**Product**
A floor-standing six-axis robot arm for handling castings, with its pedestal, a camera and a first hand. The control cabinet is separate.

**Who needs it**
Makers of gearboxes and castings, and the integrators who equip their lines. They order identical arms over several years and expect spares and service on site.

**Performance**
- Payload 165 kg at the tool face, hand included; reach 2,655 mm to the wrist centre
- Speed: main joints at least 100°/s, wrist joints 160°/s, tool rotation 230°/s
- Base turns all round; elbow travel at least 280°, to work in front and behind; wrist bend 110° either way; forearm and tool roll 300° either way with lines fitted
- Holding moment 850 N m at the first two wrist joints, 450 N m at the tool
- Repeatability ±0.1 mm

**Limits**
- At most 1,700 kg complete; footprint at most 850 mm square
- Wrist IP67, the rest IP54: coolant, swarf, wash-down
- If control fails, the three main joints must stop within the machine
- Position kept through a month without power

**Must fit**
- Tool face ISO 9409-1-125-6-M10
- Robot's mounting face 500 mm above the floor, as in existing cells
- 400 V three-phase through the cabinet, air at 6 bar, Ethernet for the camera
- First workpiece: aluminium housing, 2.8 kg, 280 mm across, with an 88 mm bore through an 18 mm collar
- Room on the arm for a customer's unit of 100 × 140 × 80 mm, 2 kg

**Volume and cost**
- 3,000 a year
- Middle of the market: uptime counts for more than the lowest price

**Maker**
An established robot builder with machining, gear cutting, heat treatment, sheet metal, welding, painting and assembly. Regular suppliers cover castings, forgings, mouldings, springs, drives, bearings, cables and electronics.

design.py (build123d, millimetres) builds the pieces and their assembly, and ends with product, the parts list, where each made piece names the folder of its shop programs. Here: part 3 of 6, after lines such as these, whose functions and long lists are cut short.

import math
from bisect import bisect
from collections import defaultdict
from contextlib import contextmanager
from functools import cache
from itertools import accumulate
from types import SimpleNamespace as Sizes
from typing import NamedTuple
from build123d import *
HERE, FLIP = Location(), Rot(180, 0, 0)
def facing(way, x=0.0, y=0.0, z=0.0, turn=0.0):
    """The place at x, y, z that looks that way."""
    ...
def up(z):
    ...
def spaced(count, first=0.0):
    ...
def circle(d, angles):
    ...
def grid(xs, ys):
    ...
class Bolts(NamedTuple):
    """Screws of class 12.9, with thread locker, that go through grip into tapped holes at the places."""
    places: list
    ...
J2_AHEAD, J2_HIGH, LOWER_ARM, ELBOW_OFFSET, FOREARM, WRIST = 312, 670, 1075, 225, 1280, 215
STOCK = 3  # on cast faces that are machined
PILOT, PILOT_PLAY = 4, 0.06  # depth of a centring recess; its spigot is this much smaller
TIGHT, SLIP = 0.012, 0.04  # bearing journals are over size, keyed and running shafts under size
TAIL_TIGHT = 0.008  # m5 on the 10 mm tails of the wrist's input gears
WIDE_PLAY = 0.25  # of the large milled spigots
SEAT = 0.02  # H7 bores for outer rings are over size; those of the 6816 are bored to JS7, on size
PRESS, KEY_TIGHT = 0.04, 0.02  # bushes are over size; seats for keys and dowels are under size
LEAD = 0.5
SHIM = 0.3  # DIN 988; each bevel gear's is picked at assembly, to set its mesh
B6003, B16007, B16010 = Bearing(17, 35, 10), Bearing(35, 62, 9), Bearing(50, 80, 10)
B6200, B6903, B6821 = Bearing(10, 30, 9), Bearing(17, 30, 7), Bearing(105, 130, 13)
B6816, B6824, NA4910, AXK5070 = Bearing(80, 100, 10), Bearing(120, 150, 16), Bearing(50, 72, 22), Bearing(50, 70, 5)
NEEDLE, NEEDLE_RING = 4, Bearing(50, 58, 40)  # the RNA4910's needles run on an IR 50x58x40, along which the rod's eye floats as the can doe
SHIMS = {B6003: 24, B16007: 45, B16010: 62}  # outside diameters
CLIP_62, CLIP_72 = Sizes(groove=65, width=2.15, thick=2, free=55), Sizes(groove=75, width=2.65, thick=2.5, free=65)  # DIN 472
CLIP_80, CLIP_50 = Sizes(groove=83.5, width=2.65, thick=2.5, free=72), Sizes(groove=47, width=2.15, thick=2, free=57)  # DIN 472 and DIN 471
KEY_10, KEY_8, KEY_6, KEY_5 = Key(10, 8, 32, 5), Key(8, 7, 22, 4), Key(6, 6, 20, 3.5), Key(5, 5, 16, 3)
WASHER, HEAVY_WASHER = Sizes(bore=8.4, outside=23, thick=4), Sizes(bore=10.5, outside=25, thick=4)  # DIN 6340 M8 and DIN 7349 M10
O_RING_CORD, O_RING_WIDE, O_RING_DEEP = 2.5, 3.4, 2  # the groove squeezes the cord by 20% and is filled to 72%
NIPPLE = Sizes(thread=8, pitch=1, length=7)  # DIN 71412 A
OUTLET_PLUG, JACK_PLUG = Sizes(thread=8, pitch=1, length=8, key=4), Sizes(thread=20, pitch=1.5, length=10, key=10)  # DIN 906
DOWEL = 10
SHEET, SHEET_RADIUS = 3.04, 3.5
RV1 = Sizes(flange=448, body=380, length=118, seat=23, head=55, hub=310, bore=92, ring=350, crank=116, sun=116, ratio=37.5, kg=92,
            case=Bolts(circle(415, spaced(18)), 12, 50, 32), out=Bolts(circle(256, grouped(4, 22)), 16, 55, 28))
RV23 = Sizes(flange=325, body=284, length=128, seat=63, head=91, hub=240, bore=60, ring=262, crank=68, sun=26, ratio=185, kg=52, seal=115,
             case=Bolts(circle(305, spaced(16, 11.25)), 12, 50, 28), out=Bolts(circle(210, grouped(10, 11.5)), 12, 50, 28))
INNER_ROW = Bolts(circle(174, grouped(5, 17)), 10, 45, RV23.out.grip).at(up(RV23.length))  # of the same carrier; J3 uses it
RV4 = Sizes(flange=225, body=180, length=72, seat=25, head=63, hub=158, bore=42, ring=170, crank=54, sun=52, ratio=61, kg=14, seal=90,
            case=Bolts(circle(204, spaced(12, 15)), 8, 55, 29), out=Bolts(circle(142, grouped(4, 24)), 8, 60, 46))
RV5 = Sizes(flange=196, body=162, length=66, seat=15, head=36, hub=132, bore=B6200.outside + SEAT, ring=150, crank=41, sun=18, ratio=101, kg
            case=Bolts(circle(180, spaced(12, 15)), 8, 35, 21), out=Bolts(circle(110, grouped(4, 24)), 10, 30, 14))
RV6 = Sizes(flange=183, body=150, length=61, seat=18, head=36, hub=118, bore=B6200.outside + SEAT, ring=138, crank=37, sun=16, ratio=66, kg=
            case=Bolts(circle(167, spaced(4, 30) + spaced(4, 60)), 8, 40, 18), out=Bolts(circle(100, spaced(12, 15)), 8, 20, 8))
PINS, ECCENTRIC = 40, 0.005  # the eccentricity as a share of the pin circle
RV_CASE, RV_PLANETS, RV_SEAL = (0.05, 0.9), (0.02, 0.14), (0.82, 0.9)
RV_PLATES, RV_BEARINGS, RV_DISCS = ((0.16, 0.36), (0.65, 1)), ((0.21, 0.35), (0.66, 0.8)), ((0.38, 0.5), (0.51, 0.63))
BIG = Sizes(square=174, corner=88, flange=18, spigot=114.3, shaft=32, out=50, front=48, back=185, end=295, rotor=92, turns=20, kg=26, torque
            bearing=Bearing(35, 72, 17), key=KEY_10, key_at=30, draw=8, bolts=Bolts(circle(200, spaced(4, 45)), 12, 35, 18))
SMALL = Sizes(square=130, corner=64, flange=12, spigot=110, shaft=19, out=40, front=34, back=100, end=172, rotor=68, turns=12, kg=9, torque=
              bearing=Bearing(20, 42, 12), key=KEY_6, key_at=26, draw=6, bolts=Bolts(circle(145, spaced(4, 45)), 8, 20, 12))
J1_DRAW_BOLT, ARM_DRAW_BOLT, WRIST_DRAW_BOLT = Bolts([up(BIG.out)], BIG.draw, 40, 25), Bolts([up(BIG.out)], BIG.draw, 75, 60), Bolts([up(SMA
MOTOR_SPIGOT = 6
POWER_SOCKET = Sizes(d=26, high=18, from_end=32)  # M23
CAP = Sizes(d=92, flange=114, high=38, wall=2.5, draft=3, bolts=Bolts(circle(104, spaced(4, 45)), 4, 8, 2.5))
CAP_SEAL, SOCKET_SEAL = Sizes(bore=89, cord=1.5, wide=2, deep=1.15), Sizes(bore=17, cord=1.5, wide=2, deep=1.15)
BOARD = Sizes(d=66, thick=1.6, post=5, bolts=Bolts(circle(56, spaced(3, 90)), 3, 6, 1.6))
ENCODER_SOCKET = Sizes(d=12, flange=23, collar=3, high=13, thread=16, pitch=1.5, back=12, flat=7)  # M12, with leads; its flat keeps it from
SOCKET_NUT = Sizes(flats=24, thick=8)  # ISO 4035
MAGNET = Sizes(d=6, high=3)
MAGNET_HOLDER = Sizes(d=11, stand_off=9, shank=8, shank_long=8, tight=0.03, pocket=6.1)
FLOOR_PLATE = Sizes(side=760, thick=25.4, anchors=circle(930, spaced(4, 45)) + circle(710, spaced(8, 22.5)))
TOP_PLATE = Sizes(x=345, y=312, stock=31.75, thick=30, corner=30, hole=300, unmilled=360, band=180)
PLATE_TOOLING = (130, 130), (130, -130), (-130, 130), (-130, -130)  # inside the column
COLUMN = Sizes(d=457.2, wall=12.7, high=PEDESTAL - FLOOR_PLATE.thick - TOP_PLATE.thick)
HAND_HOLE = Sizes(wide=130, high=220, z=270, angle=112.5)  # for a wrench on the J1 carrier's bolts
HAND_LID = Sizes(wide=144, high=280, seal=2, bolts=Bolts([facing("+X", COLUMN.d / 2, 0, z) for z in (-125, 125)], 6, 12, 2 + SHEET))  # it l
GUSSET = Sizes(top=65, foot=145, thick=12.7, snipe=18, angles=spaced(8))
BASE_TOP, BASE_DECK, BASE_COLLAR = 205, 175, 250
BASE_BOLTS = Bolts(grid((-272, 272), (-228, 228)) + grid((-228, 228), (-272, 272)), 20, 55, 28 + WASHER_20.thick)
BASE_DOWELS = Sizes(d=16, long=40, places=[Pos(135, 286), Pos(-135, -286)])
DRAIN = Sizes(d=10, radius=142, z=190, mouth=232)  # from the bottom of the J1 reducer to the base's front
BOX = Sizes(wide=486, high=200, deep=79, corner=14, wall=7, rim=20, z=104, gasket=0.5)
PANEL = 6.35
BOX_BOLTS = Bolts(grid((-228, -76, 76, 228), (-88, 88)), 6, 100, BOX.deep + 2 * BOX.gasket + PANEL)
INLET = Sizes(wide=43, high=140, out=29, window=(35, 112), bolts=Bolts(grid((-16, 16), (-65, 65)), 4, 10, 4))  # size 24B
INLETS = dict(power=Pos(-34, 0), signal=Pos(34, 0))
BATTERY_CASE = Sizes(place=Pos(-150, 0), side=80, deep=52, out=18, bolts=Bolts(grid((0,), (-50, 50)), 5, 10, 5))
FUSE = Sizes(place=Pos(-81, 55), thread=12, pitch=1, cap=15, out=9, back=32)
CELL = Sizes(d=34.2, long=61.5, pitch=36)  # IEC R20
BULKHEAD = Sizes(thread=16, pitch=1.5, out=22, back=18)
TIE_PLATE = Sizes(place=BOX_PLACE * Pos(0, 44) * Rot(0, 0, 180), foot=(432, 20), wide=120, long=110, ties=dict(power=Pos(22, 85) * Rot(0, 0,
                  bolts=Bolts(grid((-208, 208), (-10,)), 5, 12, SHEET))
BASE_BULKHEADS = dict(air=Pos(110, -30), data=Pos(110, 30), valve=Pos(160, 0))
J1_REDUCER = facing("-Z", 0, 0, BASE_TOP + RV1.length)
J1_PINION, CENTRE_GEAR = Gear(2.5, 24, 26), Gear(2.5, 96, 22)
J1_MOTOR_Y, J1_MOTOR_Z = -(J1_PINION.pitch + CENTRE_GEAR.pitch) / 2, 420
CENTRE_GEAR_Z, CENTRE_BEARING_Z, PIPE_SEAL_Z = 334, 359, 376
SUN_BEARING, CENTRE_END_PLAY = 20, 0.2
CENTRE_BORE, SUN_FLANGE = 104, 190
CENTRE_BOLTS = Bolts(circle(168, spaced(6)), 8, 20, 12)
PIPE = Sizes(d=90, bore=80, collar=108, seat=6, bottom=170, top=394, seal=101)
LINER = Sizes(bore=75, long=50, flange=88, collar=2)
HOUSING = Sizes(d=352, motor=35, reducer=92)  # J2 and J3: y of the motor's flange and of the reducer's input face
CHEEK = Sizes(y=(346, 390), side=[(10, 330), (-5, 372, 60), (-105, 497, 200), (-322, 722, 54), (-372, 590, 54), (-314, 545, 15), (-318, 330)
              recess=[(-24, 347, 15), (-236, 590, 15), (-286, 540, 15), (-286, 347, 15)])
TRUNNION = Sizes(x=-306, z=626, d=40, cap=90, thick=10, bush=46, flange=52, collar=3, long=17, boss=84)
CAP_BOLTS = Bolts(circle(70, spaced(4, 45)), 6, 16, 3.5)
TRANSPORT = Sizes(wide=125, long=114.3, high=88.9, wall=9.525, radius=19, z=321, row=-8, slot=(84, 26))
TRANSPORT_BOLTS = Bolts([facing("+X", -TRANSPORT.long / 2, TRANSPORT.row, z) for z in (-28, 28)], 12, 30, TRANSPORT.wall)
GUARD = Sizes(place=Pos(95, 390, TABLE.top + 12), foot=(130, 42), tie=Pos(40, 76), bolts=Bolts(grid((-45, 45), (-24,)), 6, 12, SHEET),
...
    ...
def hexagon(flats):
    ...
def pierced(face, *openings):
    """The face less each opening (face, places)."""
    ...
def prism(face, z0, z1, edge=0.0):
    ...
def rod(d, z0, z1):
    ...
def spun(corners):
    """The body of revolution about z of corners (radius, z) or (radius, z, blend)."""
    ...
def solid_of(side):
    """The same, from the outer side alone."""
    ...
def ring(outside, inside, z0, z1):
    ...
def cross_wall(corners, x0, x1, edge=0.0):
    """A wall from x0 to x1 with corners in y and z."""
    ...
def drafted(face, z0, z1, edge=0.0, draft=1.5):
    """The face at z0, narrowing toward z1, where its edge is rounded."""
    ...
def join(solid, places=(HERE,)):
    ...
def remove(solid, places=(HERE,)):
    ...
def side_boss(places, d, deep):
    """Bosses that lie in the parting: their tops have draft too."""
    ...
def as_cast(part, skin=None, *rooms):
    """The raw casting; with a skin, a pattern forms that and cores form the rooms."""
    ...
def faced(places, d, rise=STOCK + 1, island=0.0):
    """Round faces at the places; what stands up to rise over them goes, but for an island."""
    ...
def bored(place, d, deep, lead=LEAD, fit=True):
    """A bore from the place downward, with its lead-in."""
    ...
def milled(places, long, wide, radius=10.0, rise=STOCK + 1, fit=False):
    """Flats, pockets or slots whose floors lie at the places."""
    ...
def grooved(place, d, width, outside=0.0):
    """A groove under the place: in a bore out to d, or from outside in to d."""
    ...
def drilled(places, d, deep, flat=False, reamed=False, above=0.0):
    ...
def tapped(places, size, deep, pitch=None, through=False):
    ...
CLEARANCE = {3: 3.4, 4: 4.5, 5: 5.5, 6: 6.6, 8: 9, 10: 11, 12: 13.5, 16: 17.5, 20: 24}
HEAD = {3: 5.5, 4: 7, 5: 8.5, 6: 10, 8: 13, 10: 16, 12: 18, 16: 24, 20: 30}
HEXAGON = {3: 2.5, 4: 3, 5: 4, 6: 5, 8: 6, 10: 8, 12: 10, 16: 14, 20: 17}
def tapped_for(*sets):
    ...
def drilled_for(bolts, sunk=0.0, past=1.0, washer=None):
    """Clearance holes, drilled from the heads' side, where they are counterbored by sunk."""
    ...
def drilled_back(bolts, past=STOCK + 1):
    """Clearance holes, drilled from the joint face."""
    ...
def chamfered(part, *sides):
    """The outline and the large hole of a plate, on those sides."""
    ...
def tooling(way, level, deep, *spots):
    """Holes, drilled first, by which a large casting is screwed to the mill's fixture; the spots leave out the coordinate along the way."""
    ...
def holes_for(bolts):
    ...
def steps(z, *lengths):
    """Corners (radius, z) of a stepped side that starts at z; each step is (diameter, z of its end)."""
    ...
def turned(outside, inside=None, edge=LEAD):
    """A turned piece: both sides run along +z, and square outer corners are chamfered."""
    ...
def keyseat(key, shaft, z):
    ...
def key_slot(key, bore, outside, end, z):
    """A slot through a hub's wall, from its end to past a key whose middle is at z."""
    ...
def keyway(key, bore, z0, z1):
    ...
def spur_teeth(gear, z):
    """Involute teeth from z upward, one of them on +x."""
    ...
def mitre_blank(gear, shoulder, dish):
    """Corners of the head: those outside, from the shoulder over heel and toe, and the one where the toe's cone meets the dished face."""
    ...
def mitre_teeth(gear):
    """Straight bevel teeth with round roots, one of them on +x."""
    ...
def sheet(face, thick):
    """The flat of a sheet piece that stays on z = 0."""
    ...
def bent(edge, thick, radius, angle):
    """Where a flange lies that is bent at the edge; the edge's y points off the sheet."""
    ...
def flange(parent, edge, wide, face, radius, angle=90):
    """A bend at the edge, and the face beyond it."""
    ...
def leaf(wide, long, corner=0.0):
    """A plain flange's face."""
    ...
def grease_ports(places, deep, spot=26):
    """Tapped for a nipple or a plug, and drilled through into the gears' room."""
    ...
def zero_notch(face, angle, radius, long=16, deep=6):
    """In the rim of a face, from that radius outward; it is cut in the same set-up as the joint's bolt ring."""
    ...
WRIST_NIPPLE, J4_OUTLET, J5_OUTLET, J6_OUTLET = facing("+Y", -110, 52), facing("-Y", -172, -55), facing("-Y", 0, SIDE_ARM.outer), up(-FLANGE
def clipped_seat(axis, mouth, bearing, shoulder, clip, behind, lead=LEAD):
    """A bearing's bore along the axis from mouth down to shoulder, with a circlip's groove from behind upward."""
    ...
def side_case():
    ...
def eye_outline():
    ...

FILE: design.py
def make_rod_eye():
    half = EYE.wide / 2
    with BuildPart() as part:
        for end in (-half - STOCK, half + STOCK):
            add(drafted(eye_outline(), 0, end))
            add(drafted(oblong(20, 40, 3), 0, end * 0.8).moved(Pos(10 - EYE.neck - STOCK, 0)))
        side_boss([EYE_NIPPLE * up(-STOCK)], 18, 14)
        skin, room = part.part.solid(), rod(NA4910.outside - 2 * STOCK, -40, 40)
        remove(room)
        as_cast(part, skin, room)
        faced([up(half), FLIP * up(half)], 2 * EYE.neck + 24)
        clipped_seat(HERE, half, NA4910, -NA4910.width / 2, CLIP_72, NA4910.width / 2)
        milled([facing("-X", -EYE.neck)], 70, 60)
        tapped([facing("-X", -EYE.neck)], ROD.thread, EYE.neck - NA4910.outside / 2 + 2, through=True)
        grease_ports([EYE_NIPPLE], EYE_NIPPLE.position.length - NA4910.outside / 2 + 1, spot=0)
    return part.part


def flanged_pin(long, *shank, clip_at=None, greased_at=None):
    """A pin whose black flange lies on z = 0."""
    with BuildPart() as part:
        turned(steps(-long, *shank, (TRUNNION.cap, TRUNNION.thick)), edge=1)
        if clip_at:
            grooved(up(clip_at), CLIP_50.groove, CLIP_50.width, NA4910.bore + 1)
        if greased_at:
            grease_ports([up(TRUNNION.thick)], TRUNNION.thick - greased_at + 2, spot=0)
            drilled([facing("+X", TRUNNION.d / 2, 0, greased_at)], 3, TRUNNION.d / 2)
        drilled_for(CAP_BOLTS, sunk=TRUNNION.thick - CAP_BOLTS.grip)
    return part.part


def make_trunnion_pin():
    return flanged_pin(CHEEK.y[1] - BALANCER_Y - CAN.bore / 2 - 1, (TRUNNION.d - SLIP, 0), greased_at=BALANCER_Y + CAN.boss - CHEEK.y[1] + 1)


def make_rod_pin():
    shoulder = CRANK.y[1] - BALANCER_Y - NEEDLE_RING.width / 2
    return flanged_pin(shoulder + NEEDLE_RING.width + 7, (NA4910.bore + TIGHT, -shoulder), (CRANK.pin - SLIP, 0), clip_at=-shoulder - NEEDLE_RING.width)


def make_stop_post():
    """Its spigot takes the blow; the screw only keeps it in its socket."""
    s, foot = STOP, 1 - STOP.socket
    with BuildPart() as part:
        turned(steps(foot, (s.spigot - SLIP, 0), (s.collar, s.long - s.seat), (s.d, s.long)),
               steps(foot, (CLEARANCE[STOP_BOLT.size], STOP_BOLT.grip - s.socket), (HEAD[STOP_BOLT.size] + 2, s.long)), 1)
    return part.part

# ================================================================ gears and shafts
def make_cable_pipe():
    """z counts from the base's mounting face."""
    with BuildPart() as part:
        foot = BASE_TOP - PIPE.seat
        turned(steps(PIPE.bottom, (PIPE.d + 0.5, foot), (PIPE.collar - WIDE_PLAY, BASE_TOP - O_RING_DEEP), (PIPE.seal, BASE_TOP), (PIPE.d, PIPE.top)), steps(PIPE.bottom, (PIPE.bore, PIPE.top)), 1)
    return part.part


def make_centre_gear():
    g, shoulder = CENTRE_GEAR, CENTRE_BEARING_Z - CENTRE_GEAR_Z
    with BuildPart() as part:
        top = shoulder + B6824.width - 1
        turned(steps(0, (g.tip, g.width), (B6824.bore + 8, shoulder), (B6824.bore + TIGHT, top)), steps(0, (CENTRE_BORE, top)))
        drilled_for(CENTRE_BOLTS, sunk=g.width - CENTRE_BOLTS.grip)
        spur_teeth(g, 0)
    return part.part


def motor_pinion(motor, gear, z, draw_bolt):
    """z counts from the motor's flange; the teeth start there."""
    start, end, hub = motor.key_at - motor.key.length / 2 - 4, z + gear.width, motor.shaft + 18
    with BuildPart() as part:
        turned(steps(start, (hub, z), (gear.tip, end)), steps(start, (motor.shaft + 0.02, motor.out), (CLEARANCE[motor.draw], motor.out + draw_bolt.grip), (motor.shaft, end)))
        slot_end = motor.key_at + motor.key.length / 2 + 0.5
        milled([Pos((motor.shaft + hub) / 4, 0, slot_end) * FLIP], (hub - motor.shaft) / 2 + motor.key.width + 4, motor.key.width, motor.key.width / 2, slot_end - start, fit=True)
        spur_teeth(gear, z)
    return part.part


def make_j1_pinion():
    z = J1_MOTOR_Z - CENTRE_GEAR_Z - (CENTRE_GEAR.width + J1_PINION.width) / 2
    return motor_pinion(BIG, J1_PINION, z, J1_DRAW_BOLT)


def make_wrist_pinion(axis):
    return motor_pinion(SMALL, WRIST_DRIVES[axis].pinion, WRIST_DRIVES[axis].plane - GEAR_CASE.rear, WRIST_DRAW_BOLT)


def make_j4_wheel():
    """For the three wheels and the three tubes, z counts from J3 along the forearm."""
    z, g, tube = WRIST_DRIVES["J4"].plane, WRIST_DRIVES["J4"].wheel, TUBES["J4"]
    seat, end = J5_REAR_BEARING + B16010.width, tube.start + 2 * KEY_IN - 2
    with BuildPart() as part:
        turned(steps(z, (g.tip, z + g.width), (B6816.bore + 5, J4_REAR_BEARING), (B6816.bore + TIGHT, J4_REAR_BEARING + B6816.width + 1), (REAR_SEAL.bore, end - MOUTH.long)) + [(REAR_SEAL.bore / 2 - MOUTH.flare, end)],
               steps(z, (B16010.outside + SEAT, seat), (B16010.outside - 7, SEAL_AT[J5_SEAL] - 1), (J5_SEAL.outside, SEAL_AT[J5_SEAL] + J5_SEAL.width), (J4_BORE, end)))
        keyway(tube.key, J4_BORE, SEAL_AT[J5_SEAL], end)
        spur_teeth(g, z)
    return part.part


def make_j5_wheel():
    z, g, end = WRIST_DRIVES["J5"].plane, WRIST_DRIVES["J5"].wheel, TUBES["J4"].start - 0.5
    with BuildPart() as part:
        hub = steps(z, (g.tip, z + g.width), (B16010.bore + 6, J5_REAR_BEARING), (B16010.bore + TIGHT, J5_REAR_BEARING + B16010.width + 1), (J5_SEAL.bore, end - 2))
        turned(hub + [(J5_SEAL.bore / 2 - 1, end)], steps(z, (J6_SEAL.outside, SEAL_AT[J6_SEAL] + J6_SEAL.width), (J5_BORE, end)))
        keyway(TUBES["J5"].key, J5_BORE, z, end)
        spur_teeth(g, z)
    return part.part


def make_j6_wheel():
    z, g, tube = WRIST_DRIVES["J6"].plane, WRIST_DRIVES["J6"].wheel, TUBES["J6"]
    with BuildPart() as part:
        turned(steps(J6_REAR_BEARING, (B16007.bore + TIGHT, J6_REAR_BEARING + B16007.width), (B16007.bore + 5, z), (g.tip, z + g.width),
                     (AXK5070.outside + 2, THRUST_BEARING), (AXK5070.bore - 0.1, THRUST_BEARING + AXK5070.width - 0.2), (J6_SEAL.bore, tube.start), (J6_STEM, tube.start + 2 * KEY_IN)))
        keyseat(tube.key, J6_STEM, tube.start + KEY_IN)
        spur_teeth(g, z)
    return part.part


def tube_keys(axis):
    tube = TUBES[axis]
    return [tube.key.on(tube.fit, z) for z in (tube.start + KEY_IN, tube.end - KEY_IN)]


def make_drive_tube(axis):
    """Both ends are ground: J4 and J5 outside, J6 inside."""
    tube = TUBES[axis]
    with BuildPart() as part:
        add(ring(tube.d, tube.d - 2 * tube.wall, tube.start, tube.end))
        note("block", solid=part.part.solid())
        for end, z in ((tube.start, tube.start + KEY_IN), (tube.end, tube.end - KEY_IN)):
            z0, z1 = sorted((end, end + math.copysign(tube.ground, z - end)))
            if axis == "J6":
                key_slot(tube.key, tube.d - 2 * tube.wall, tube.d, end, z)
                remove(rod(tube.fit + SLIP, z0, z1))
                note("ground", d=tube.fit + SLIP, z0=z0, z1=z1, inside=True)
            else:
                keyseat(tube.key, tube.fit, z)
                remove(ring(tube.d + 1, tube.fit, z0, z1))
                note("ground", d=tube.fit, z0=z0, z1=z1, inside=False)
    return part.part


def make_seal_sleeve():
    """The front seal's track, pressed onto the J4 tube: the lip clears the tube's end and keyseat, and climbs the cone."""
    s = SEAL_SLEEVE
    with BuildPart() as part:
        turned(steps(0, (FRONT_SEAL.bore, s.long - s.cone)) + [(s.tip / 2, s.long)], steps(0, (TUBES["J4"].fit - PRESS, s.long)), 0.3)
    return part.part


def make_j5_bevel_pinion():
    """Hollow, for the J6 pinion. All bevel gears have their apex at the origin, and lie along -z."""
    head, dish = mitre_blank(BIG_MITRE, B16010.bore + 6, 33)
    near, far = J6_PINION_BEARINGS
    with BuildPart() as part:
        stem = steps(-J5_PINION_END, (B16010.bore - 2, -J5_PINION_BEARINGS[1] - B16010.width - 1), (B16010.bore + TIGHT, SHIM - J5_PINION_BEARINGS[0]))
        bore = steps(MOUTH.long - J5_PINION_END, (J5_BORE, -far - B6903.width - 1), (B6903.outside + SEAT, -far), (27, -near - B6003.width), (B6003.outside + SEAT, dish[1]))
        turned(stem + [(head[0][0], stem[-1][1]), *head], [(J5_BORE / 2 + MOUTH.flare, -J5_PINION_END), *bore, dish])
        key_slot(TUBES["J5"].key, J5_BORE, B16010.bore - 2, -J5_PINION_END, TUBES["J5"].end - KEY_IN - FOREARM)
        mitre_teeth(BIG_MITRE)
    return part.part


def make_j6_bevel_pinion():
    head, dish = mitre_blank(SMALL_MITRE, 38, 21)
    near, far = J6_PINION_BEARINGS
    with BuildPart() as part:
        stem = steps(MOUTH.long - J6_PINION_END, (J6_STEM, -far - B6903.width - 1), (B6003.bore + TIGHT, SHIM - near), (21, head[0][1]))
        turned([(J6_STEM / 2 - MOUTH.flare, -J6_PINION_END), *stem, *head, dish])
        keyseat(TUBES["J6"].key, J6_STEM, TUBES["J6"].end - KEY_IN - FOREARM)
        mitre_teeth(SMALL_MITRE)
    return part.part


CROSS_SHOULDER = CROSS_BEARINGS[1] + B16007.width
CROSS_KEY_AT = (CROSS_SHOULDER + CROSS_END) / 2
CROSS_BOLTS = Bolts([FLIP * up(CROSS_END)], 8, 16, WASHER.thick + 1)


def make_cross_bevel():
    head, dish = mitre_blank(SMALL_MITRE, B16007.bore + 5, 21)
    with BuildPart() as part:
        stem = steps(-CROSS_END, (CROSS_STEM - 0.02, 1 - CROSS_SHOULDER), (B16007.bore + TIGHT, SHIM - CROSS_BEARINGS[0]))
        turned(stem + [(head[0][0], stem[-1][1]), *head, dish])
        tapped_for(CROSS_BOLTS)
        keyseat(KEY_6, CROSS_STEM, -CROSS_KEY_AT)
        mitre_teeth(SMALL_MITRE)
    return part.part


def bored_bevel(gear, bearing, at, dish, bore, key):
    head, dish = mitre_blank(gear, bearing.bore + 6, dish)
    end = -at - bearing.width - 1
    with BuildPart() as part:
        turned(steps(end, (bearing.bore + TIGHT, SHIM - at)) + [(head[0][0], SHIM - at), *head], steps(end, (bore, dish[1])) + [dish])
        keyway(key, bore, end, dish[1])
        mitre_teeth(gear)
    return part.part


def make_j5_bevel_gear():
    return bored_bevel(BIG_MITRE, B16010, J5_GEAR_BEARING, 31, J5_STEM, KEY_6)


def make_j6_bevel_gear():
    return bored_bevel(SMALL_MITRE, B16007, J6_GEAR_BEARING, 21, J6_INPUT_STEM, KEY_5)


def make_side_gear():
    """It lies along -z like its shaft."""
    g, end = SIDE_GEAR, -CROSS_END - 1
    with BuildPart() as part:
        turned(steps(end, (g.tip, end + g.width), (B16007.bore + 6, -CROSS_SHOULDER)), steps(end, (CROSS_STEM, -CROSS_SHOULDER)))
        keyway(KEY_6, CROSS_STEM, end, -CROSS_SHOULDER)
        spur_teeth(g, end)
    return part.part


def make_spacer(bearing, seats):
    """Between the inner rings of two bearings."""
    with BuildPart() as part:
        near, far = -seats[0] - bearing.width, -seats[1]
        turned(steps(far, (bearing.bore + 6, near)), steps(far, (bearing.bore + 0.3, near)), 0.3)
    return part.part


# ================================================================ tool flange and hand
def make_tool_flange():
    """ISO 9409-1-125-6-M10; its face is z = 0."""
    back, room = -FLANGE_THICK - PILOT, O_RING_DEEP - FLANGE_THICK
    with BuildPart() as part:
        turned(steps(back, (FLANGE.d, 0)), steps(back, (RV6.hub, -FLANGE_THICK), (RV6.seal + 2 * O_RING_CORD, room), (0, -FLANGE.deep), (FLANGE.recess, 0)), 1)
        tapped([J6_OUTLET], OUTLET_PLUG.thread, OUTLET_PLUG.length, OUTLET_PLUG.pitch, through=True)
        drilled_for(RV6.out.at(up(-FLANGE_THICK)), sunk=FLANGE_THICK - RV6.out.grip)
        tapped(HAND_BOLTS.places, HAND_BOLTS.size, -back, through=True)
        drilled([DOWEL_AT], DOWEL, 10, reamed=True)
        zero_notch(HERE, J6_ZERO, FLANGE.d / 2 - 3)
    return part.part


def make_hand_post():
    with BuildPart() as part:
        turned(steps(1 - FLANGE.deep, (FLANGE.recess - PILOT_PLAY, 0), (FLANGE.d, POST.flange), (POST.d, POST.long)), steps(1 - FLANGE.deep, (POST.bore - 8, 110), (POST.bore, POST.long)), 1)
        drilled_back(HAND_BOLTS._replace(grip=POST.flange), 1)
        drilled([DOWEL_AT * FLIP], DOWEL - KEY_TIGHT, DOWEL + 1, reamed=True)
        tapped_for(GRIPPER.bolts.at(up(POST.long)))
    return part.part


def make_finger():
    """A pin that grips the work's bore from inside; its lip reaches under the collar."""
    size, grip = FINGER.bolts.size, FINGER.bolts.grip
    with BuildPart() as part:
        turned(steps(0, (FINGER.d, FINGER.long - FINGER.toe), (FINGER.d + 2 * FINGER.lip, FINGER.long)), steps(0, (CLEARANCE[size], grip), (HEAD[size] + 2, FINGER.long)), 1)
    return part.part


# ================================================================ encoders
def cap_room():
    r, lean = CAP.d / 2 - CAP.wall, math.tan(math.radians(CAP.draft))
    return [(r, 0), (r - lean * CAP.high, CAP.high - CAP.wall, 7)]


def cap_groove():
    return ring(CAP_SEAL.bore + 2 * CAP_SEAL.wide, CAP_SEAL.bore, 0, CAP_SEAL.deep)


def socket_section(play=0.0):
    s = ENCODER_SOCKET
    return pierced(disc(s.thread + 2 * play), (oblong(s.thread, s.thread), [Pos(s.flat + play + s.thread / 2, 0)]))


def make_encoder_cap():
    r, lean = CAP.d / 2, math.tan(math.radians(CAP.draft))
    with BuildPart() as part:
        add(spun([(CAP.flange / 2, 0), (CAP.flange / 2, CAP.wall), (r, CAP.wall, 1.5), (r - lean * CAP.high, CAP.high, 9.5), (0, CAP.high),
                  (0, CAP.high - CAP.wall), *cap_room()[::-1]]))
        remove(drafted(socket_section(0.2), CAP.high, CAP.high - CAP.wall, draft=2))
        remove(cap_groove())
        drilled_for(CAP.bolts)
    return part.part


def make_magnet_holder():
    """Of brass, pressed into the rotor's tail up to its shoulder: it keeps the magnet off the steel, and its pocket centres it within 0.05."""
    s = MAGNET_HOLDER
    with BuildPart() as part:
        turned(steps(-s.stand_off - s.shank_long, (s.shank + s.tight, -s.stand_off), (s.d, MAGNET.high)))
        drilled([up(MAGNET.high)], s.pocket, MAGNET.high, flat=True)
    return part.part


def make_encoder_board():
    with BuildPart() as part:
        sheet(pierced(disc(BOARD.d), (disc(3.2), BOARD.bolts.places)), BOARD.thick)
    return part.part


# ================================================================ plates and brackets
def make_floor_plate():
    with BuildPart() as part:
        s = FLOOR_PLATE
        sheet(pierced(oblong(s.side, s.side, 40), (disc(TOP_PLATE.hole), [HERE])), s.thick)
        note("block", solid=part.part.solid())
        tooling("+Z", s.thick, s.thick + 1, *PLATE_TOOLING)
        drilled([p * up(s.thick) for p in s.anchors], CLEARANCE[20], s.thick + 1)
        chamfered(part, "+Z", "-Z")
    return part.part


def make_top_plate():
    """Milled flat after welding, where the base's foot bears."""
    with BuildPart() as part:
        s = TOP_PLATE
        sheet(pierced(cropped(s.x, s.y, s.corner), (disc(s.hole), [HERE])), s.stock)
        note("block", solid=part.part.solid())
        tooling("+Z", s.stock, s.stock + 1, *PLATE_TOOLING)
        milled([p * up(s.thick) * Rot(0, 0, 90) for p in circle(s.unmilled + s.band, spaced(4))], 2 * s.x, s.band, 52)
        tapped([p * up(s.thick) for p in BASE_BOLTS.places], BASE_BOLTS.size, s.thick, through=True)
        drilled([p * up(s.thick) for p in BASE_DOWELS.places], BASE_DOWELS.d - KEY_TIGHT, BASE_DOWELS.long / 2, reamed=True)
        chamfered(part, "+Z", "-Z")
    return part.part


def make_column():
    with BuildPart() as part:
        add(ring(COLUMN.d, COLUMN.d - 2 * COLUMN.wall, 0, COLUMN.high))
        note("block", solid=part.part.solid())
        milled([facing("+X", COLUMN.d / 2 - 2 * COLUMN.wall, 0, HAND_HOLE.z, 90)], HAND_HOLE.high, HAND_HOLE.wide, 40, 2 * COLUMN.wall + 1)
        bolts = HAND_LID.bolts.at(up(HAND_HOLE.z))
        drilled(bolts.places, CLEARANCE[bolts.size], 1, above=1)
        tapped_for(bolts)
    return part.part


def make_rolled_sheet(inside, thick):
    """The hand hole's lid or its seal, rolled to lie that far off the column; z counts from the hole's middle."""
    s, turn = HAND_LID, 2 * math.degrees(math.asin(HAND_LID.wide / COLUMN.d))
    with BuildPart() as part:
        add(Solid.revolve(Plane.XZ * oblong(thick, s.high).moved(Pos(COLUMN.d / 2 + inside + thick / 2, 0)), turn, Axis.Z).moved(Rot(0, 0, -turn / 2)))
        note("block", solid=part.part.solid())
        drilled(s.bolts.heads, CLEARANCE[s.bolts.size], s.bolts.grip + 1, above=1)
    return part.part


def make_gusset():
    with BuildPart() as part:
        s, high = GUSSET, COLUMN.high
        sheet(outline([(s.snipe, 0), (s.foot, 0), (s.foot, 20), (s.top, high), (s.snipe, high), (0, high - s.snipe), (0, s.snipe)]), s.thick)
    return part.part


def bulkhead_holes(places):
    tapped([p * up(PANEL) for p in places.values()], BULKHEAD.thread, PANEL, BULKHEAD.pitch, through=True)


def make_connector_panel():
    with BuildPart() as part:
        inlets, case = list(INLETS.values()), BATTERY_CASE
        sheet(pierced(oblong(BOX.wide, BOX.high, BOX.corner), holes_for(BOX_BOLTS), (oblong(*INLET.window, 4), inlets), (oblong(case.side + 1, case.side + 1, 8), [case.place])), PANEL)
        for bolts in (INLET.bolts.at(*inlets), case.bolts.at(case.place)):
            tapped([p * up(PANEL) for p in bolts.places], bolts.size, PANEL, through=True)
        tapped([FUSE.place * up(PANEL)], FUSE.thread, PANEL, FUSE.pitch, through=True)
        bulkhead_holes(BASE_BULKHEADS)
    return part.part


def make_user_panel():
    with BuildPart() as part:
        sheet(pierced(oblong(USER_PANEL.wide + 4, USER_PANEL.high + 4, 6), holes_for(USER_PANEL.bolts)), PANEL)
        bulkhead_holes(USER_BULKHEADS)
    return part.part


def make_transport_bracket():
    """A length of box section: one wall is bolted to the turret, the other has the slot for a hook."""
    s = TRANSPORT
    with BuildPart() as part:
        add(prism(pierced(oblong(s.long, s.high, s.radius), (oblong(s.long - 2 * s.wall, s.high - 2 * s.wall, s.radius - s.wall), [HERE])), -s.wide / 2, s.wide / 2))
        note("block", solid=part.part.solid())
        milled([facing("+X", s.long / 2 - s.wall - 1, s.row, 0, 90)], *s.slot, s.slot[1] / 2, s.wall + 2)
        drilled_back(TRANSPORT_BOLTS, 1)
    return part.part


def tie_slots(place):
    """A bridge for a cable tie round a bundle that runs along the place's x."""
    return oblong(12, 4, 2), [place * Pos(0, y) for y in (-12, 12)]


def make_tie_plate():
    s = TIE_PLATE
    with BuildPart() as part:
        foot = sheet(pierced(oblong(*s.foot, 4).moved(Pos(0, -s.foot[1] / 2)), holes_for(s.bolts)), SHEET)
        flange(foot, HERE, s.wide, pierced(leaf(s.wide, s.long, 8), *map(tie_slots, s.ties.values())), SHEET_RADIUS, -90)
    return part.part


def make_harness_guard():
    wide, long = GUARD.foot
    with BuildPart() as part:
        foot = sheet(pierced(oblong(wide, long).moved(Pos(0, -long / 2)), holes_for(GUARD.bolts)), SHEET)
        flange(foot, HERE, wide, pierced(outline(GUARD.side), tie_slots(GUARD.tie)), SHEET_RADIUS)
    return part.part


def make_cable_shield():
    with BuildPart() as part:
        sheet(pierced(outline(SHIELD.side), holes_for(SHIELD.bolts)), SHEET)
    return part.part


def make_harness_plate():
    with BuildPart() as part:
        sheet(pierced(oblong(PLATE.wide, PLATE.high, PLATE.corner), holes_for(PLATE.bolts)), SHEET)
    return part.part


def make_harness_bridge():
    """Its ear keeps the harness off the conduit's holder."""
    with BuildPart() as part:
        sheet(pierced(outline(BRIDGE.side), holes_for(BRIDGE.bolts), (disc(CLEARANCE[6]), BRIDGE.spare)), SHEET)
    return part.part


def make_conduit_strap():
    with BuildPart() as part:
        sheet(pierced(oblong(STRAP.wide, STRAP.high, STRAP.corner), holes_for(STRAP.bolts)), STRAP.thick)
        tapped(CONDUIT_CLAMP.bolts.at(STRAP_CLAMP).places, CONDUIT_CLAMP.bolts.size, STRAP.thick, through=True)
    return part.part


STRAP_CLAMP = up(STRAP.thick) * Rot(0, 0, -90)
VALVE_EDGES = Pos(VALVE_BRACKET.foot[1], 0) * Rot(0, 0, -90), Pos(0, VALVE_BRACKET.rise)
VALVE_SHELF = bent(VALVE_EDGES[0], VALVE_BRACKET.thick, VALVE_BRACKET.radius, 90) * bent(VALVE_EDGES[1], VALVE_BRACKET.thick, VALVE_BRACKET.radius, -90) * up(VALVE_BRACKET.thick)
VALVE_PLACE, SHELF_CLAMP = VALVE_SHELF * Pos(0, 112) * Rot(0, 0, 90), VALVE_SHELF * Pos(-100, 112) * Rot(0, 0, 90)


def make_valve_bracket():
    s = VALVE_BRACKET
    with BuildPart() as part:
        x0, x1 = s.foot
        foot = sheet(pierced(outline([(x0, -s.half, 8), (x1, -s.half), (x1, s.half), (x0, s.half, 8)]), holes_for(s.bolts)), s.thick)
        riser = flange(foot, VALVE_EDGES[0], 2 * s.half, leaf(2 * s.half, s.rise), s.radius)
        flange(riser, VALVE_EDGES[1], 2 * s.half, outline(s.shelf), s.radius, -90)
        for bolts in (VALVE.bolts.at(VALVE_PLACE), CONDUIT_CLAMP.bolts.at(SHELF_CLAMP)):
            tapped(bolts.places, bolts.size, s.thick, through=True)
    return part.part


def make_equipment_tray():
    """The yellow tray behind the elbow."""
    s, bend = TRAY, SHEET + SHEET_RADIUS
    front = s.pad - s.place.position.X - bend
    slots = oblong(*s.slot, s.slot[1] / 2), [Pos(x, s.deep / 2) * Rot(0, 0, 90) for x in (-30, 30)]  # for the customer's M6 screws
    with BuildPart() as part:
        side = sheet(pierced(oblong(2 * front, s.high), (oblong(8, 8), grid([front], (-s.high / 2, s.high / 2)))), SHEET)
        for turn in (0, 180):
            flange(side, Pos(-2, 0) * Rot(0, 0, turn) * Pos(0, s.high / 2), 2 * front - 4, pierced(leaf(2 * front - 4, s.deep, 12), slots), SHEET_RADIUS, -90)
        edge = Pos(front, 0) * Rot(0, 0, -90)
        flat = (s.place * bent(edge, SHEET, SHEET_RADIUS, -90)).inverse()
        holes = [Pos(*tuple((flat * p).position)[:2]) for p in TRAY_BOLTS.places]
        flange(side, edge, s.high - 8, pierced(leaf(s.high - 8, s.deep, 6), (disc(CLEARANCE[TRAY_BOLTS.size]), holes)), SHEET_RADIUS, -90)
    return part.part


def cover_face():
    return pierced(side_case(), (disc(CLEARANCE[COVER_BOLTS.size]), COVER_SPOTS))


def make_wrist_cover():
    with BuildPart() as part:
        sheet(cover_face(), COVER)
    return part.part


def make_wrist_gasket():
    with BuildPart() as part:
        sheet(pierced(cover_face(), (link(SIDE_CASE.well, SIDE_CASE.pocket + 1, SIDE_SHAFT), [HERE])), GASKET)
    return part.part


def make_wrist_bracket():
    s = WRIST_BRACKET
    with BuildPart() as part:
        sheet(pierced(outline(s.side), holes_for(s.bolts)), s.thick)
        tapped(CONDUIT_CLAMP.bolts.at(s.clamp * up(s.thick)).places, CONDUIT_CLAMP.bolts.size, s.thick, through=True)
    return part.part


def make_camera_plate():
    with BuildPart() as part:
        sheet(pierced(outline(CAMERA_PLATE.side), (disc(POST.d + 1), [HERE])), CAMERA_PLATE.thick)
        for bolts in (HAND_BOLTS, CAMERA.bolts.at(Pos(CAMERA.x, 0)), JUNCTION.bolts.at(Pos(JUNCTION.x, 0))):
            drilled_for(bolts._replace(grip=CAMERA_PLATE.thick))
        drilled([CAMERA_PLATE.tie * up(CAMERA_PLATE.thick)], CLEARANCE[10], CAMERA_PLATE.thick + 1)
    return part.part


# ================================================================ standard parts
@cache
def make_cap_screw(size, length):
    with BuildPart() as part:
        r, tip = HEAD[size] / 2, min(0.6, 0.12 * size)
        add(solid_of([(size / 2 - tip, -length), (size / 2, tip - length), (size / 2, 0), (r, 0), (r, 0.9 * size), (0.88 * r, size)]))
        remove(prism(hexagon(HEXAGON[size]), 0.45 * size, size))
    return part.part


@cache
def make_ring(outside, inside, z0, z1):
    """Washers, seals, bushes and the rings of bearings."""
    with BuildPart() as part:
        add(ring(outside, inside, z0, z1))
    return part.part


def make_bearing_part(bearing, which):
    """The inner ring, the outer ring, or the cage with its balls or needles."""
    middle, ball, z = (bearing.bore + bearing.outside) / 2, (bearing.outside - bearing.bore) / 4, bearing.width / 2
    long = ball
    if bearing is NA4910:
        middle, ball, long = NEEDLE_RING.outside + NEEDLE + 0.02, NEEDLE, bearing.width - 8
    with BuildPart() as part:
        if which == "cage":
            add(ring(middle + 0.3 * ball, middle - 0.3 * ball, z - 0.5, z + 0.5))
            element = rod(ball, (ball - long) / 2, (long - ball) / 2) if long > ball else Solid.make_sphere(ball / 2)
            join(element.moved(up(z)), circle(middle, spaced(min(round(1.8 * middle / ball), 20), 7)))
        elif bearing is NA4910 and which == "inner ring":
            add(ring(NEEDLE_RING.outside, NEEDLE_RING.bore, z - NEEDLE_RING.width / 2, z + NEEDLE_RING.width / 2))
        else:
            add(ring(*((middle - 0.6 * ball, bearing.bore) if which == "inner ring" else (bearing.outside, middle + 0.6 * ball)), 0, bearing.width))
            race = oblong(long, ball + 0.02, ball).rotate(Axis.Z, 90) if long > ball else disc(ball + 0.02).rotate(Axis.Z, 90)
            revolve(Plane.XZ * race.moved(Pos(middle / 2, z)), Axis.Z, mode=Mode.SUBTRACT)
        if bearing is NA4910 and which == "outer ring":
            remove(ring(bearing.outside + 1, bearing.outside - 1.2, z - 1.5, z + 1.5))
            drilled([facing("+X", bearing.outside / 2, 0, z)], 2.5, ball)
    return part.part


@cache
def make_key(key):
    with BuildPart() as part:
        extrude(oblong(key.length, key.width, key.width), key.height)
    return part.part


def make_circlip(clip):
    with BuildPart() as part:
        add(ring(max(clip.groove, clip.free), min(clip.groove, clip.free), 0, clip.thick))
        remove(prism(oblong(20, 12), -1, 5), [Pos(clip.groove / 2, 0)])
    return part.part


def make_o_ring(bore, cord):
    with BuildPart() as part:
        Torus((bore + cord) / 2, cord / 2)
    return part.part


def make_trunnion_bush():
    with BuildPart() as part:
        s = TRUNNION
        turned(steps(-s.long, (s.bush + PRESS, 0), (s.flange, s.collar)), steps(-s.long, (s.d + SLIP, s.collar)))
    return part.part


def make_pipe_liner():
    with BuildPart() as part:
        s = LINER
        turned(steps(-s.long, (PIPE.bore + PRESS, 0), (s.flange, s.collar)), steps(-s.long, (s.bore, s.collar)), 0.8)
    return part.part


def make_grease_nipple():
    with BuildPart() as part:
        add(solid_of([(NIPPLE.thread / 2, -NIPPLE.length), (NIPPLE.thread / 2, 2), (2.4, 6), (2.4, 8), (3.3, 10), (2, 12.5)]))
        join(prism(hexagon(9), 0, 4))
    return part.part


def make_taper_plug(s):
    with BuildPart() as part:
        add(rod(s.thread, -s.length, 0))
        remove(prism(hexagon(s.key), -s.length / 2, 0))
    return part.part


def make_oil_seal(s):
    """DIN 3760 A: its rubber jacket is over size."""
    return make_ring(s.outside + 0.3, s.bore, 0, s.width)


def make_steady(outer, inner):
    tube = TUBES[outer]
    return make_ring(tube.d - 2 * tube.wall + PRESS, TUBES[inner].d + STEADY.play, tube.end - STEADY.back - STEADY.long, tube.end - STEADY.back)


def make_shim(bearing):
    return make_ring(SHIMS[bearing], bearing.bore + 0.1, -SHIM, 0)


def make_washer(s):
    return make_ring(s.outside, s.bore, 0, s.thick)


def make_stud():
    with BuildPart() as part:
        add(rod(ROD.thread, -EYE.stud, 0))
    return part.part


def make_dowel(long, d=DOWEL):
    with BuildPart() as part:
        turned(steps(0, (d, long)), edge=d / 10)
    return part.part


def make_magnet():
    with BuildPart() as part:
        add(rod(MAGNET.d, 0, MAGNET.high))
    return part.part


def make_block_clamp(s, *bores):
    # its two halves, screwed shut, are one solid
    with BuildPart() as part:
        extrude(oblong(s.long, s.wide, 4), s.high)
        for bore in bores or [Sizes(d=s.bore, y=0)]:
            remove(rod(bore.d, -s.long, s.long), [facing("+X", 0, bore.y, s.high / 2)])
        drilled_for(s.bolts, sunk=s.high - s.bolts.grip)
    return part.part


def make_conduit_clamp():
    # shut, without hinge and latch
    s = CONDUIT_CLAMP
    with BuildPart() as part:
        extrude(oblong(s.long - 6, s.wide, 5), s.bolts.grip)
        axis = facing("+X", 0, 0, s.high)
        join(solid_of(steps(-s.long / 2, (s.ring, -8), (s.ring - 5, 8), (s.ring, s.long / 2))), [axis])
        join(prism(oblong(s.long - 10, s.bore), 0, s.high - 10))
        remove(rod(s.bore, -s.long, s.long), [axis])
        drilled_for(s.bolts)
    return part.part


# ================================================================ reducers
def along(rv, shares):
    return [rv.length * share for share in shares]


def crank_d(rv):
    return round(0.11 * (rv.ring - rv.bore))


def post_d(rv):
    return round(0.2 * (rv.ring - rv.bore))


def crank_places(rv):
    return [Pos(p.position) for p in circle(2 * rv.crank, spaced(3))]


def o_ring_z(rv):
    return rv.seat - 6


def make_reducer_case(rv):
    """The pin ring, with its flange."""
    z0, z1 = along(rv, RV_CASE)
    wide, deep, z = O_RING_WIDE, O_RING_DEEP, o_ring_z(rv)
    with BuildPart() as part:
        turned(steps(z0, (rv.body - PILOT_PLAY, rv.seat), (rv.flange, rv.head), (rv.body, z1)), steps(z0, (rv.ring, z1)))
        remove(ring(rv.body + 2, rv.body - 2 * deep, z - wide / 2, z + wide / 2))
        join(rod(rv.ring / 32, rv.length * RV_DISCS[0][0], rv.length * RV_DISCS[1][1]), circle(rv.ring, spaced(PINS, 4.5)))
        drilled_for(rv.case.at(up(rv.seat)), sunk=rv.head - rv.seat - rv.case.grip)
    return part.part

def make_reducer_carrier(rv):
    """Two plates and three posts."""
    with BuildPart() as part:
        for shares in RV_PLATES:
            add(ring(rv.hub - PILOT_PLAY, rv.bore, *along(rv, shares)))
        join(rod(post_d(rv), *along(rv, (0.3, 0.7))), circle(2 * rv.crank, spaced(3, 60)))
        remove(rod(crank_d(rv), *along(rv, (0, 0.85))), crank_places(rv))
        tapped_for(rv.out.at(up(rv.length)))
        if rv is RV1:
            shoulder = SUN_BEARING + B6821.width
            remove(solid_of(steps(0, (B6821.outside, shoulder), (B6821.outside - 7, shoulder + 2))))
            drilled([Pos(DRAIN.radius, 0, rv.length)], DRAIN.d, rv.length * (1 - RV_PLATES[1][0]) + 1)
        if rv is RV23:
            tapped_for(INNER_ROW)
        if rv is RV5:
            drilled([CARRIER_DOWEL], DOWEL - KEY_TIGHT, DOWEL, reamed=True)
    return part.part


def make_cycloid_disc(rv):
    """One lobe fewer than the ring has pins."""
    e, lobes = ECCENTRIC * rv.ring, PINS - 1
    mean = rv.ring * 31 / 64 - 2 * e - 0.3  # the lobes stand clear of the pins
    spot = lambda k: Vector(mean + e * math.sin(k * math.pi / 2), 0).rotate(Axis.Z, 90 * k / lobes)
    with BuildPart() as part:
        rim = Face(Wire([Edge.make_three_point_arc(spot(k), spot(k + 1), spot(k + 2)) for k in range(0, 4 * lobes, 2)]))
        face = pierced(rim, (disc(rv.bore + 2 * e), [HERE]), (disc(crank_d(rv) * 1.7), crank_places(rv)), (disc(post_d(rv) + 2 * e + 1), circle(2 * rv.crank, spaced(3, 60))))
        extrude(face, rv.length * (RV_DISCS[0][1] - RV_DISCS[0][0]), dir=(0, 0, 1))
    return part.part


def disc_places(rv):
    return [Pos(side * ECCENTRIC * rv.ring, 0, rv.length * shares[0]) for side, shares in zip((1, -1), RV_DISCS)]


def make_crankshaft(rv):
    """Its planet gear, drawn at the pitch circle, and two eccentrics with their needle cages."""
    with BuildPart() as part:
        add(rod(crank_d(rv), *along(rv, (RV_PLANETS[0], 0.85))))
        add(rod(2 * rv.crank - rv.sun - 1, *along(rv, RV_PLANETS)))
        for side, shares in zip((1, -1), RV_DISCS):
            join(rod(crank_d(rv) * 1.7, *along(rv, shares)), [Pos(side * ECCENTRIC * rv.ring, 0)])
    return part.part


def make_main_bearing(rv):
    # rings and balls are one solid
    return make_ring(rv.ring - SLIP, rv.hub - PILOT_PLAY, 0, rv.length * (RV_BEARINGS[0][1] - RV_BEARINGS[0][0]))


def main_bearing_places(rv):
    return [up(rv.length * shares[0]) for shares in RV_BEARINGS]


def make_reducer_seal(rv):
    return make_ring(rv.ring, rv.hub, *along(rv, RV_SEAL))


def make_j1_input_gear():
    """The sun round the cable pipe, with the flange for the centre gear and the journal for the lower bearing."""
    seat = J1_REDUCER.position.Z - CENTRE_GEAR_Z
    with BuildPart() as part:
        end = SUN_BEARING + B6821.width
        turned(steps(seat - PILOT, (CENTRE_BORE - PILOT_PLAY, seat), (SUN_FLANGE, -0.5), (RV1.sun, SUN_BEARING), (B6821.bore + TIGHT, end)), steps(seat - PILOT, (PIPE.d + 4, end)))
        tapped(CENTRE_BOLTS.at(up(seat) * FLIP).places, CENTRE_BOLTS.size, -seat)
    return part.part


def make_arm_input_gear():
    """For J2 and J3; z counts from the motor's flange."""
    hub, end = HOUSING.reducer - HOUSING.motor, BIG.out + ARM_DRAW_BOLT.grip
    with BuildPart() as part:
        turned(steps(10, (BIG.shaft + 18, hub), (RV23.sun, end)), steps(10, (BIG.shaft + 0.02, BIG.out), (CLEARANCE[BIG.draw], end)))
        keyway(BIG.key, BIG.shaft, 9, BIG.out - 2)
    return part.part


def make_j4_input_gear():
    """The hollow sun; its hub takes the J4 tube."""
    origin = FOREARM + J4_REDUCER.position.X
    start, floor, shoulder = TUBES["J4"].end - J4_HUB - origin, TUBES["J4"].end + 1 - origin, J4_FRONT_BEARING + B6816.width - origin
    with BuildPart() as part:
        end = RV4.length * RV_PLATES[0][0] - 0.2
        turned(steps(start, (B6816.bore - 0.02, shoulder), (B6816.bore + 5, 0), (RV4.sun, end)),
               [(J4_BORE / 2 + MOUTH.flare, start), *steps(start + MOUTH.long, (J4_BORE, floor), (RV4.bore, end))])
        keyway(TUBES["J4"].key, J4_BORE, start - 1, floor)
    return part.part


def stem_key_at(key):
    return -6 - key.length / 2


def tail_bearing(rv):
    return math.ceil(rv.length * RV_PLATES[1][0])


def make_stem_input_gear(rv, stem, key):
    """For J5 and J6: the stem is keyed into a bevel gear, and the tail runs in a bearing in the carrier."""
    with BuildPart() as part:
        turned(steps(-7 - key.length, (stem - 0.02, -5), (stem + 8, 0), (rv.sun, rv.length * RV_PLATES[0][0]),
                     (B6200.bore + 5, tail_bearing(rv)), (B6200.bore + TAIL_TIGHT, tail_bearing(rv) + B6200.width + 1)))
        keyseat(key, stem, stem_key_at(key))
    return part.part


# ================================================================ servo motors
def motor_outline(m):
    return cropped(m.square / 2, m.square / 2, m.square - m.corner * math.sqrt(2), 4)


def motor_bearings(m):
    return [up(-8 - m.bearing.width), up(-m.back - m.turns - 3 - m.bearing.width)]


def brake_span(m):
    return 8 - m.end, -m.back - m.turns - 6 - m.bearing.width


def motor_slots(m):
    """The face of a stator slot, the twelve places, and the diameter over them."""
    deep = m.corner - m.rotor / 2 - 16
    return oblong(deep, m.rotor / 7, 2), circle(m.rotor + 8 + deep, spaced(12, 15)), m.rotor + 10 + 2 * deep


def power_socket(m):
    return facing("+X", m.square / 2, 0, POWER_SOCKET.from_end - m.end)


def make_front_shield(m):
    with BuildPart() as part:
        add(prism(oblong(m.square, m.square, 14), -m.flange, 0))
        add(prism(motor_outline(m), -m.front, -m.flange))
        add(solid_of([(m.spigot / 2 - PILOT_PLAY / 2, 0), (m.spigot / 2 - PILOT_PLAY / 2, MOTOR_SPIGOT - LEAD), (m.spigot / 2 - LEAD, MOTOR_SPIGOT)]))
        remove(solid_of(steps(-m.front, (motor_slots(m)[2] + 4, m.turns + 1 - m.front), (m.bearing.outside, -8), (m.bearing.bore + 14, MOTOR_SPIGOT))))
        drilled_for(m.bolts.at(FLIP))
    return part.part


def make_motor_bearing(m):
    # rings and balls are one solid
    return make_ring(m.bearing.outside, m.bearing.bore, 0, m.bearing.width)


def make_shaft_seal(m):
    return make_ring(m.bearing.bore + 14, m.bearing.bore, PILOT - 7, PILOT)


def make_stator(m):
    slot, places, _ = motor_slots(m)
    with BuildPart() as part:
        add(prism(pierced(motor_outline(m), (disc(m.rotor + 2), [HERE]), (slot, places)), -m.back, -m.front))
        remove(prism(oblong(4, 6), -m.back, -m.front), [turn * Pos(m.square / 2, y * m.square / 7) for turn in circle(0, spaced(4)) for y in (-1, 1)])
    return part.part


def make_winding(m):
    slot, places, over = motor_slots(m)
    with BuildPart() as part:
        for z in (-m.front, -m.back - m.turns):
            add(spun([(r, z + dz, 3) for r, dz in ((m.rotor / 2 + 1, 0), (over / 2 + 1.5, 0), (over / 2 + 1.5, m.turns), (m.rotor / 2 + 1, m.turns))]))
        join(prism(slot, -m.back - 4, 4 - m.front), places)
    return part.part


def make_rotor(m):
    """Shaft, magnets and brake disc; the tail is bored for the encoder."""
    front, rear = (p.position.Z for p in motor_bearings(m))
    lining, journal, tail = brake_span(m)[1] - 6, m.bearing.bore - SLIP, MAGNET_HOLDER.stand_off - m.end
    with BuildPart() as part:
        turned(steps(tail, (journal, lining - 4), (m.rotor, lining), (journal, rear + m.bearing.width + 0.1), (journal + 6, -m.back),
                     (m.rotor, -m.front), (journal + 6, front - 0.1), (journal, PILOT + 3), (m.shaft, m.out)))
        keyseat(m.key, m.shaft, m.key_at)
        tapped([up(m.out)], m.draw, 2.5 * m.draw)
        bored(up(tail) * FLIP, MAGNET_HOLDER.shank, MAGNET_HOLDER.shank_long + 1)
    return part.part


def make_brake(m):
    """Spring-applied: coil body, armature and end plate round the disc."""
    z0, z1 = brake_span(m)
    with BuildPart() as part:
        turned(steps(z0, (m.rotor + 30, z1)), steps(z0, (m.bearing.bore + 6, z1 - 10.3), (m.rotor + 3, z1 - 5.7), (m.bearing.bore + 6, z1)))
    return part.part


def make_rear_shield(m):
    z0, z1 = brake_span(m)
    end = up(-m.end) * FLIP
    with BuildPart() as part:
        add(prism(motor_outline(m), -m.end, -m.back, 1.5))
        remove(solid_of(steps(-m.end, (16, z0), (m.rotor + 30, z1), (m.bearing.outside - 6, z1 + 3), (m.bearing.outside, -m.back - m.turns - 1), (motor_slots(m)[2] + 4, -m.back))))
        join(prism(oblong(34, 34, 4), -1, 4).fuse(ring(POWER_SOCKET.d, POWER_SOCKET.d - 5, 0, POWER_SOCKET.high)), [power_socket(m)])
        join(rod(2, 0, POWER_SOCKET.high - 1), [power_socket(m) * p for p in [HERE, *circle(12, spaced(7))]])
        join(rod(7, -1, BOARD.post), BOARD.bolts.at(end).places)
        tapped_for(CAP.bolts.at(end), BOARD.bolts.at(end * up(BOARD.post)))
    return part.part


def make_encoder_socket():
    with BuildPart() as part:
        s = ENCODER_SOCKET
        turned(steps(0, (s.flange, s.collar), (s.d, s.high)))
        add(prism(socket_section(), -s.back, 0))
        remove(ring(SOCKET_SEAL.bore + 2 * SOCKET_SEAL.wide, SOCKET_SEAL.bore, 0, SOCKET_SEAL.deep))
        drilled([up(s.high)], s.d - 3, 9)
    return part.part


def make_socket_nut():
    with BuildPart() as part:
        add(prism(pierced(hexagon(SOCKET_NUT.flats), (disc(ENCODER_SOCKET.thread), [HERE])), 0, SOCKET_NUT.thick))
    return part.part


# ================================================================ sockets, batteries and the hand's bought units
def make_inlet():
    with BuildPart() as part:
        s = INLET
        extrude(oblong(s.wide, s.high, 4), s.bolts.grip)
        add(prism(oblong(s.wide, s.high - 20, 6), 0, s.out))
        add(prism(oblong(s.window[0] - 2, s.window[1] - 2, 4), -PANEL - 4, 0))
        remove(prism(oblong(*s.window, 4), 10, s.out))
        join(rod(2.5, 10, 22), grid(range(-12, 13, 8), range(-36, 37, 8)))
        drilled_for(s.bolts)
    return part.part


def make_fuse_holder():
    with BuildPart() as part:
        turned(steps(-FUSE.back, (FUSE.thread - 2, -PANEL - 2), (FUSE.thread, 0), (FUSE.cap, FUSE.out)))
        remove(prism(oblong(10, 1.5), FUSE.out - 2, FUSE.out))
    return part.part


def cell_places():
    return [p * up(3 - BATTERY_CASE.deep) for p in grid(*[(-CELL.pitch / 2, CELL.pitch / 2)] * 2)]


def make_battery_case():
    with BuildPart() as part:
        s = BATTERY_CASE
        extrude(oblong(s.side + 10, s.side + 34, 8), s.bolts.grip)
        add(prism(oblong(s.side, s.side, 8), -s.deep, 0))
        remove(rod(CELL.d + 0.4, 0, CELL.long), cell_places())
        drilled_for(s.bolts)
    return part.part


def make_battery_lid():
    with BuildPart() as part:
        s = BATTERY_CASE
        add(prism(oblong(s.side + 6, s.side + 6, 9), s.bolts.grip, s.out, 1))
        remove(rod(CELL.d + 0.4, 0, CELL.long), cell_places())
    return part.part


def make_cell():
    with BuildPart() as part:
        turned(steps(0, (CELL.d, CELL.long - 1.5), (9, CELL.long)))
    return part.part


def make_bulkhead(pins=0):
    """A panel feed-through, for air or for an M12 plug at each end."""
    with BuildPart() as part:
        s = BULKHEAD
        turned(steps(-s.back, (13, -PANEL - 2), (s.thread, 0), (14, s.out)))
        if pins:
            remove(rod(1.2, -6, 0), [end * p for end in (up(s.out), FLIP * up(s.back)) for p in [HERE, *circle(5.5, spaced(pins - 1))]])
        else:
            remove(rod(4, -s.back, s.out))
        join(prism(pierced(hexagon(19), (disc(13), [HERE])), 0, 6))
    return part.part


def make_valve_block():
    s = VALVE
    with BuildPart() as part:
        extrude(oblong(s.long, s.wide, 3), s.bolts.grip)
        join(prism(oblong(16, s.wide - 6, 2), s.bolts.grip, s.high - 28), valve_stations())
        remove(prism(oblong(s.long, 10), -1.5, 1.5), [Pos(0, side * s.wide / 2, z) for side in (1, -1) for z in s.grooves])
        drilled_for(s.bolts)
    return part.part


def valve_stations():
    return [Pos(VALVE.coils / VALVE.stations * (k - (VALVE.stations - 1) / 2), 0) for k in range(VALVE.stations)]


def make_valve_coils():
    with BuildPart() as part:
        add(prism(oblong(VALVE.coils, VALVE.wide - 4, 4), VALVE.high - 28, VALVE.high, 2))
    return part.part


def make_camera():
    """Its top is z = 0; a projector and two lenses look along z."""
    s = CAMERA
    with BuildPart() as part:
        add(prism(oblong(s.deep, s.long, 10), 0, s.high, 5))
        drilled([Pos(0, y, s.high) for y in (-140, 0, 140)], 46, 4)
        remove(prism(oblong(36, 70, 4), -1.5, 1), [facing("-Y", 0, -s.long / 2, s.high / 2)])
        remove(prism(oblong(16, s.notch, 4), 0, 6), [Pos(s.deep / 2, 0)])
        seam = pierced(oblong(s.deep + 2, s.high + 2), (oblong(s.deep - 1.6, s.high - 1.6, 4.5), [HERE]))
        remove(prism(seam, -0.5, 0.5), [facing("+Y", 0, side * (s.long / 2 - s.end_cap), s.high / 2) for side in (1, -1)])
        tapped_for(s.bolts.at(FLIP))
    return part.part


def make_junction_box():
    s = JUNCTION
    with BuildPart() as part:
        add(prism(oblong(s.deep, s.long, 14), 0, s.high, 6))
        tapped_for(s.bolts.at(FLIP))
    return part.part


def jaw_section(play=0.0):
    """The T of a jaw and of its slot, y and z from the gripper's face."""
    w, neck = GRIPPER.slot / 2 + play, GRIPPER.slot / 2 - 3 + play
    return [(-w, -14 - play), (w, -14 - play), (w, -6 + play), (neck, -6 + play), (neck, 4), (-neck, 4), (-neck, -6 + play), (-w, -6 + play)]


def make_gripper_body():
    s = GRIPPER
    with BuildPart() as part:
        add(solid_of([(s.d / 2, 0, 2), (s.d / 2, s.high, 3)]))
        remove(cross_wall(jaw_section(0.03), s.jaw[0] - s.stroke, s.jaw[1] + s.reserve), [up(s.high) * p for p in circle(0, spaced(3))])
        drilled_for(s.bolts, sunk=s.high - s.bolts.grip)
    return part.part


def make_gripper_jaw():
    with BuildPart() as part:
        add(cross_wall(jaw_section(), *GRIPPER.jaw))
        tapped_for(FINGER.bolts.at(up(4)))
    return part.part
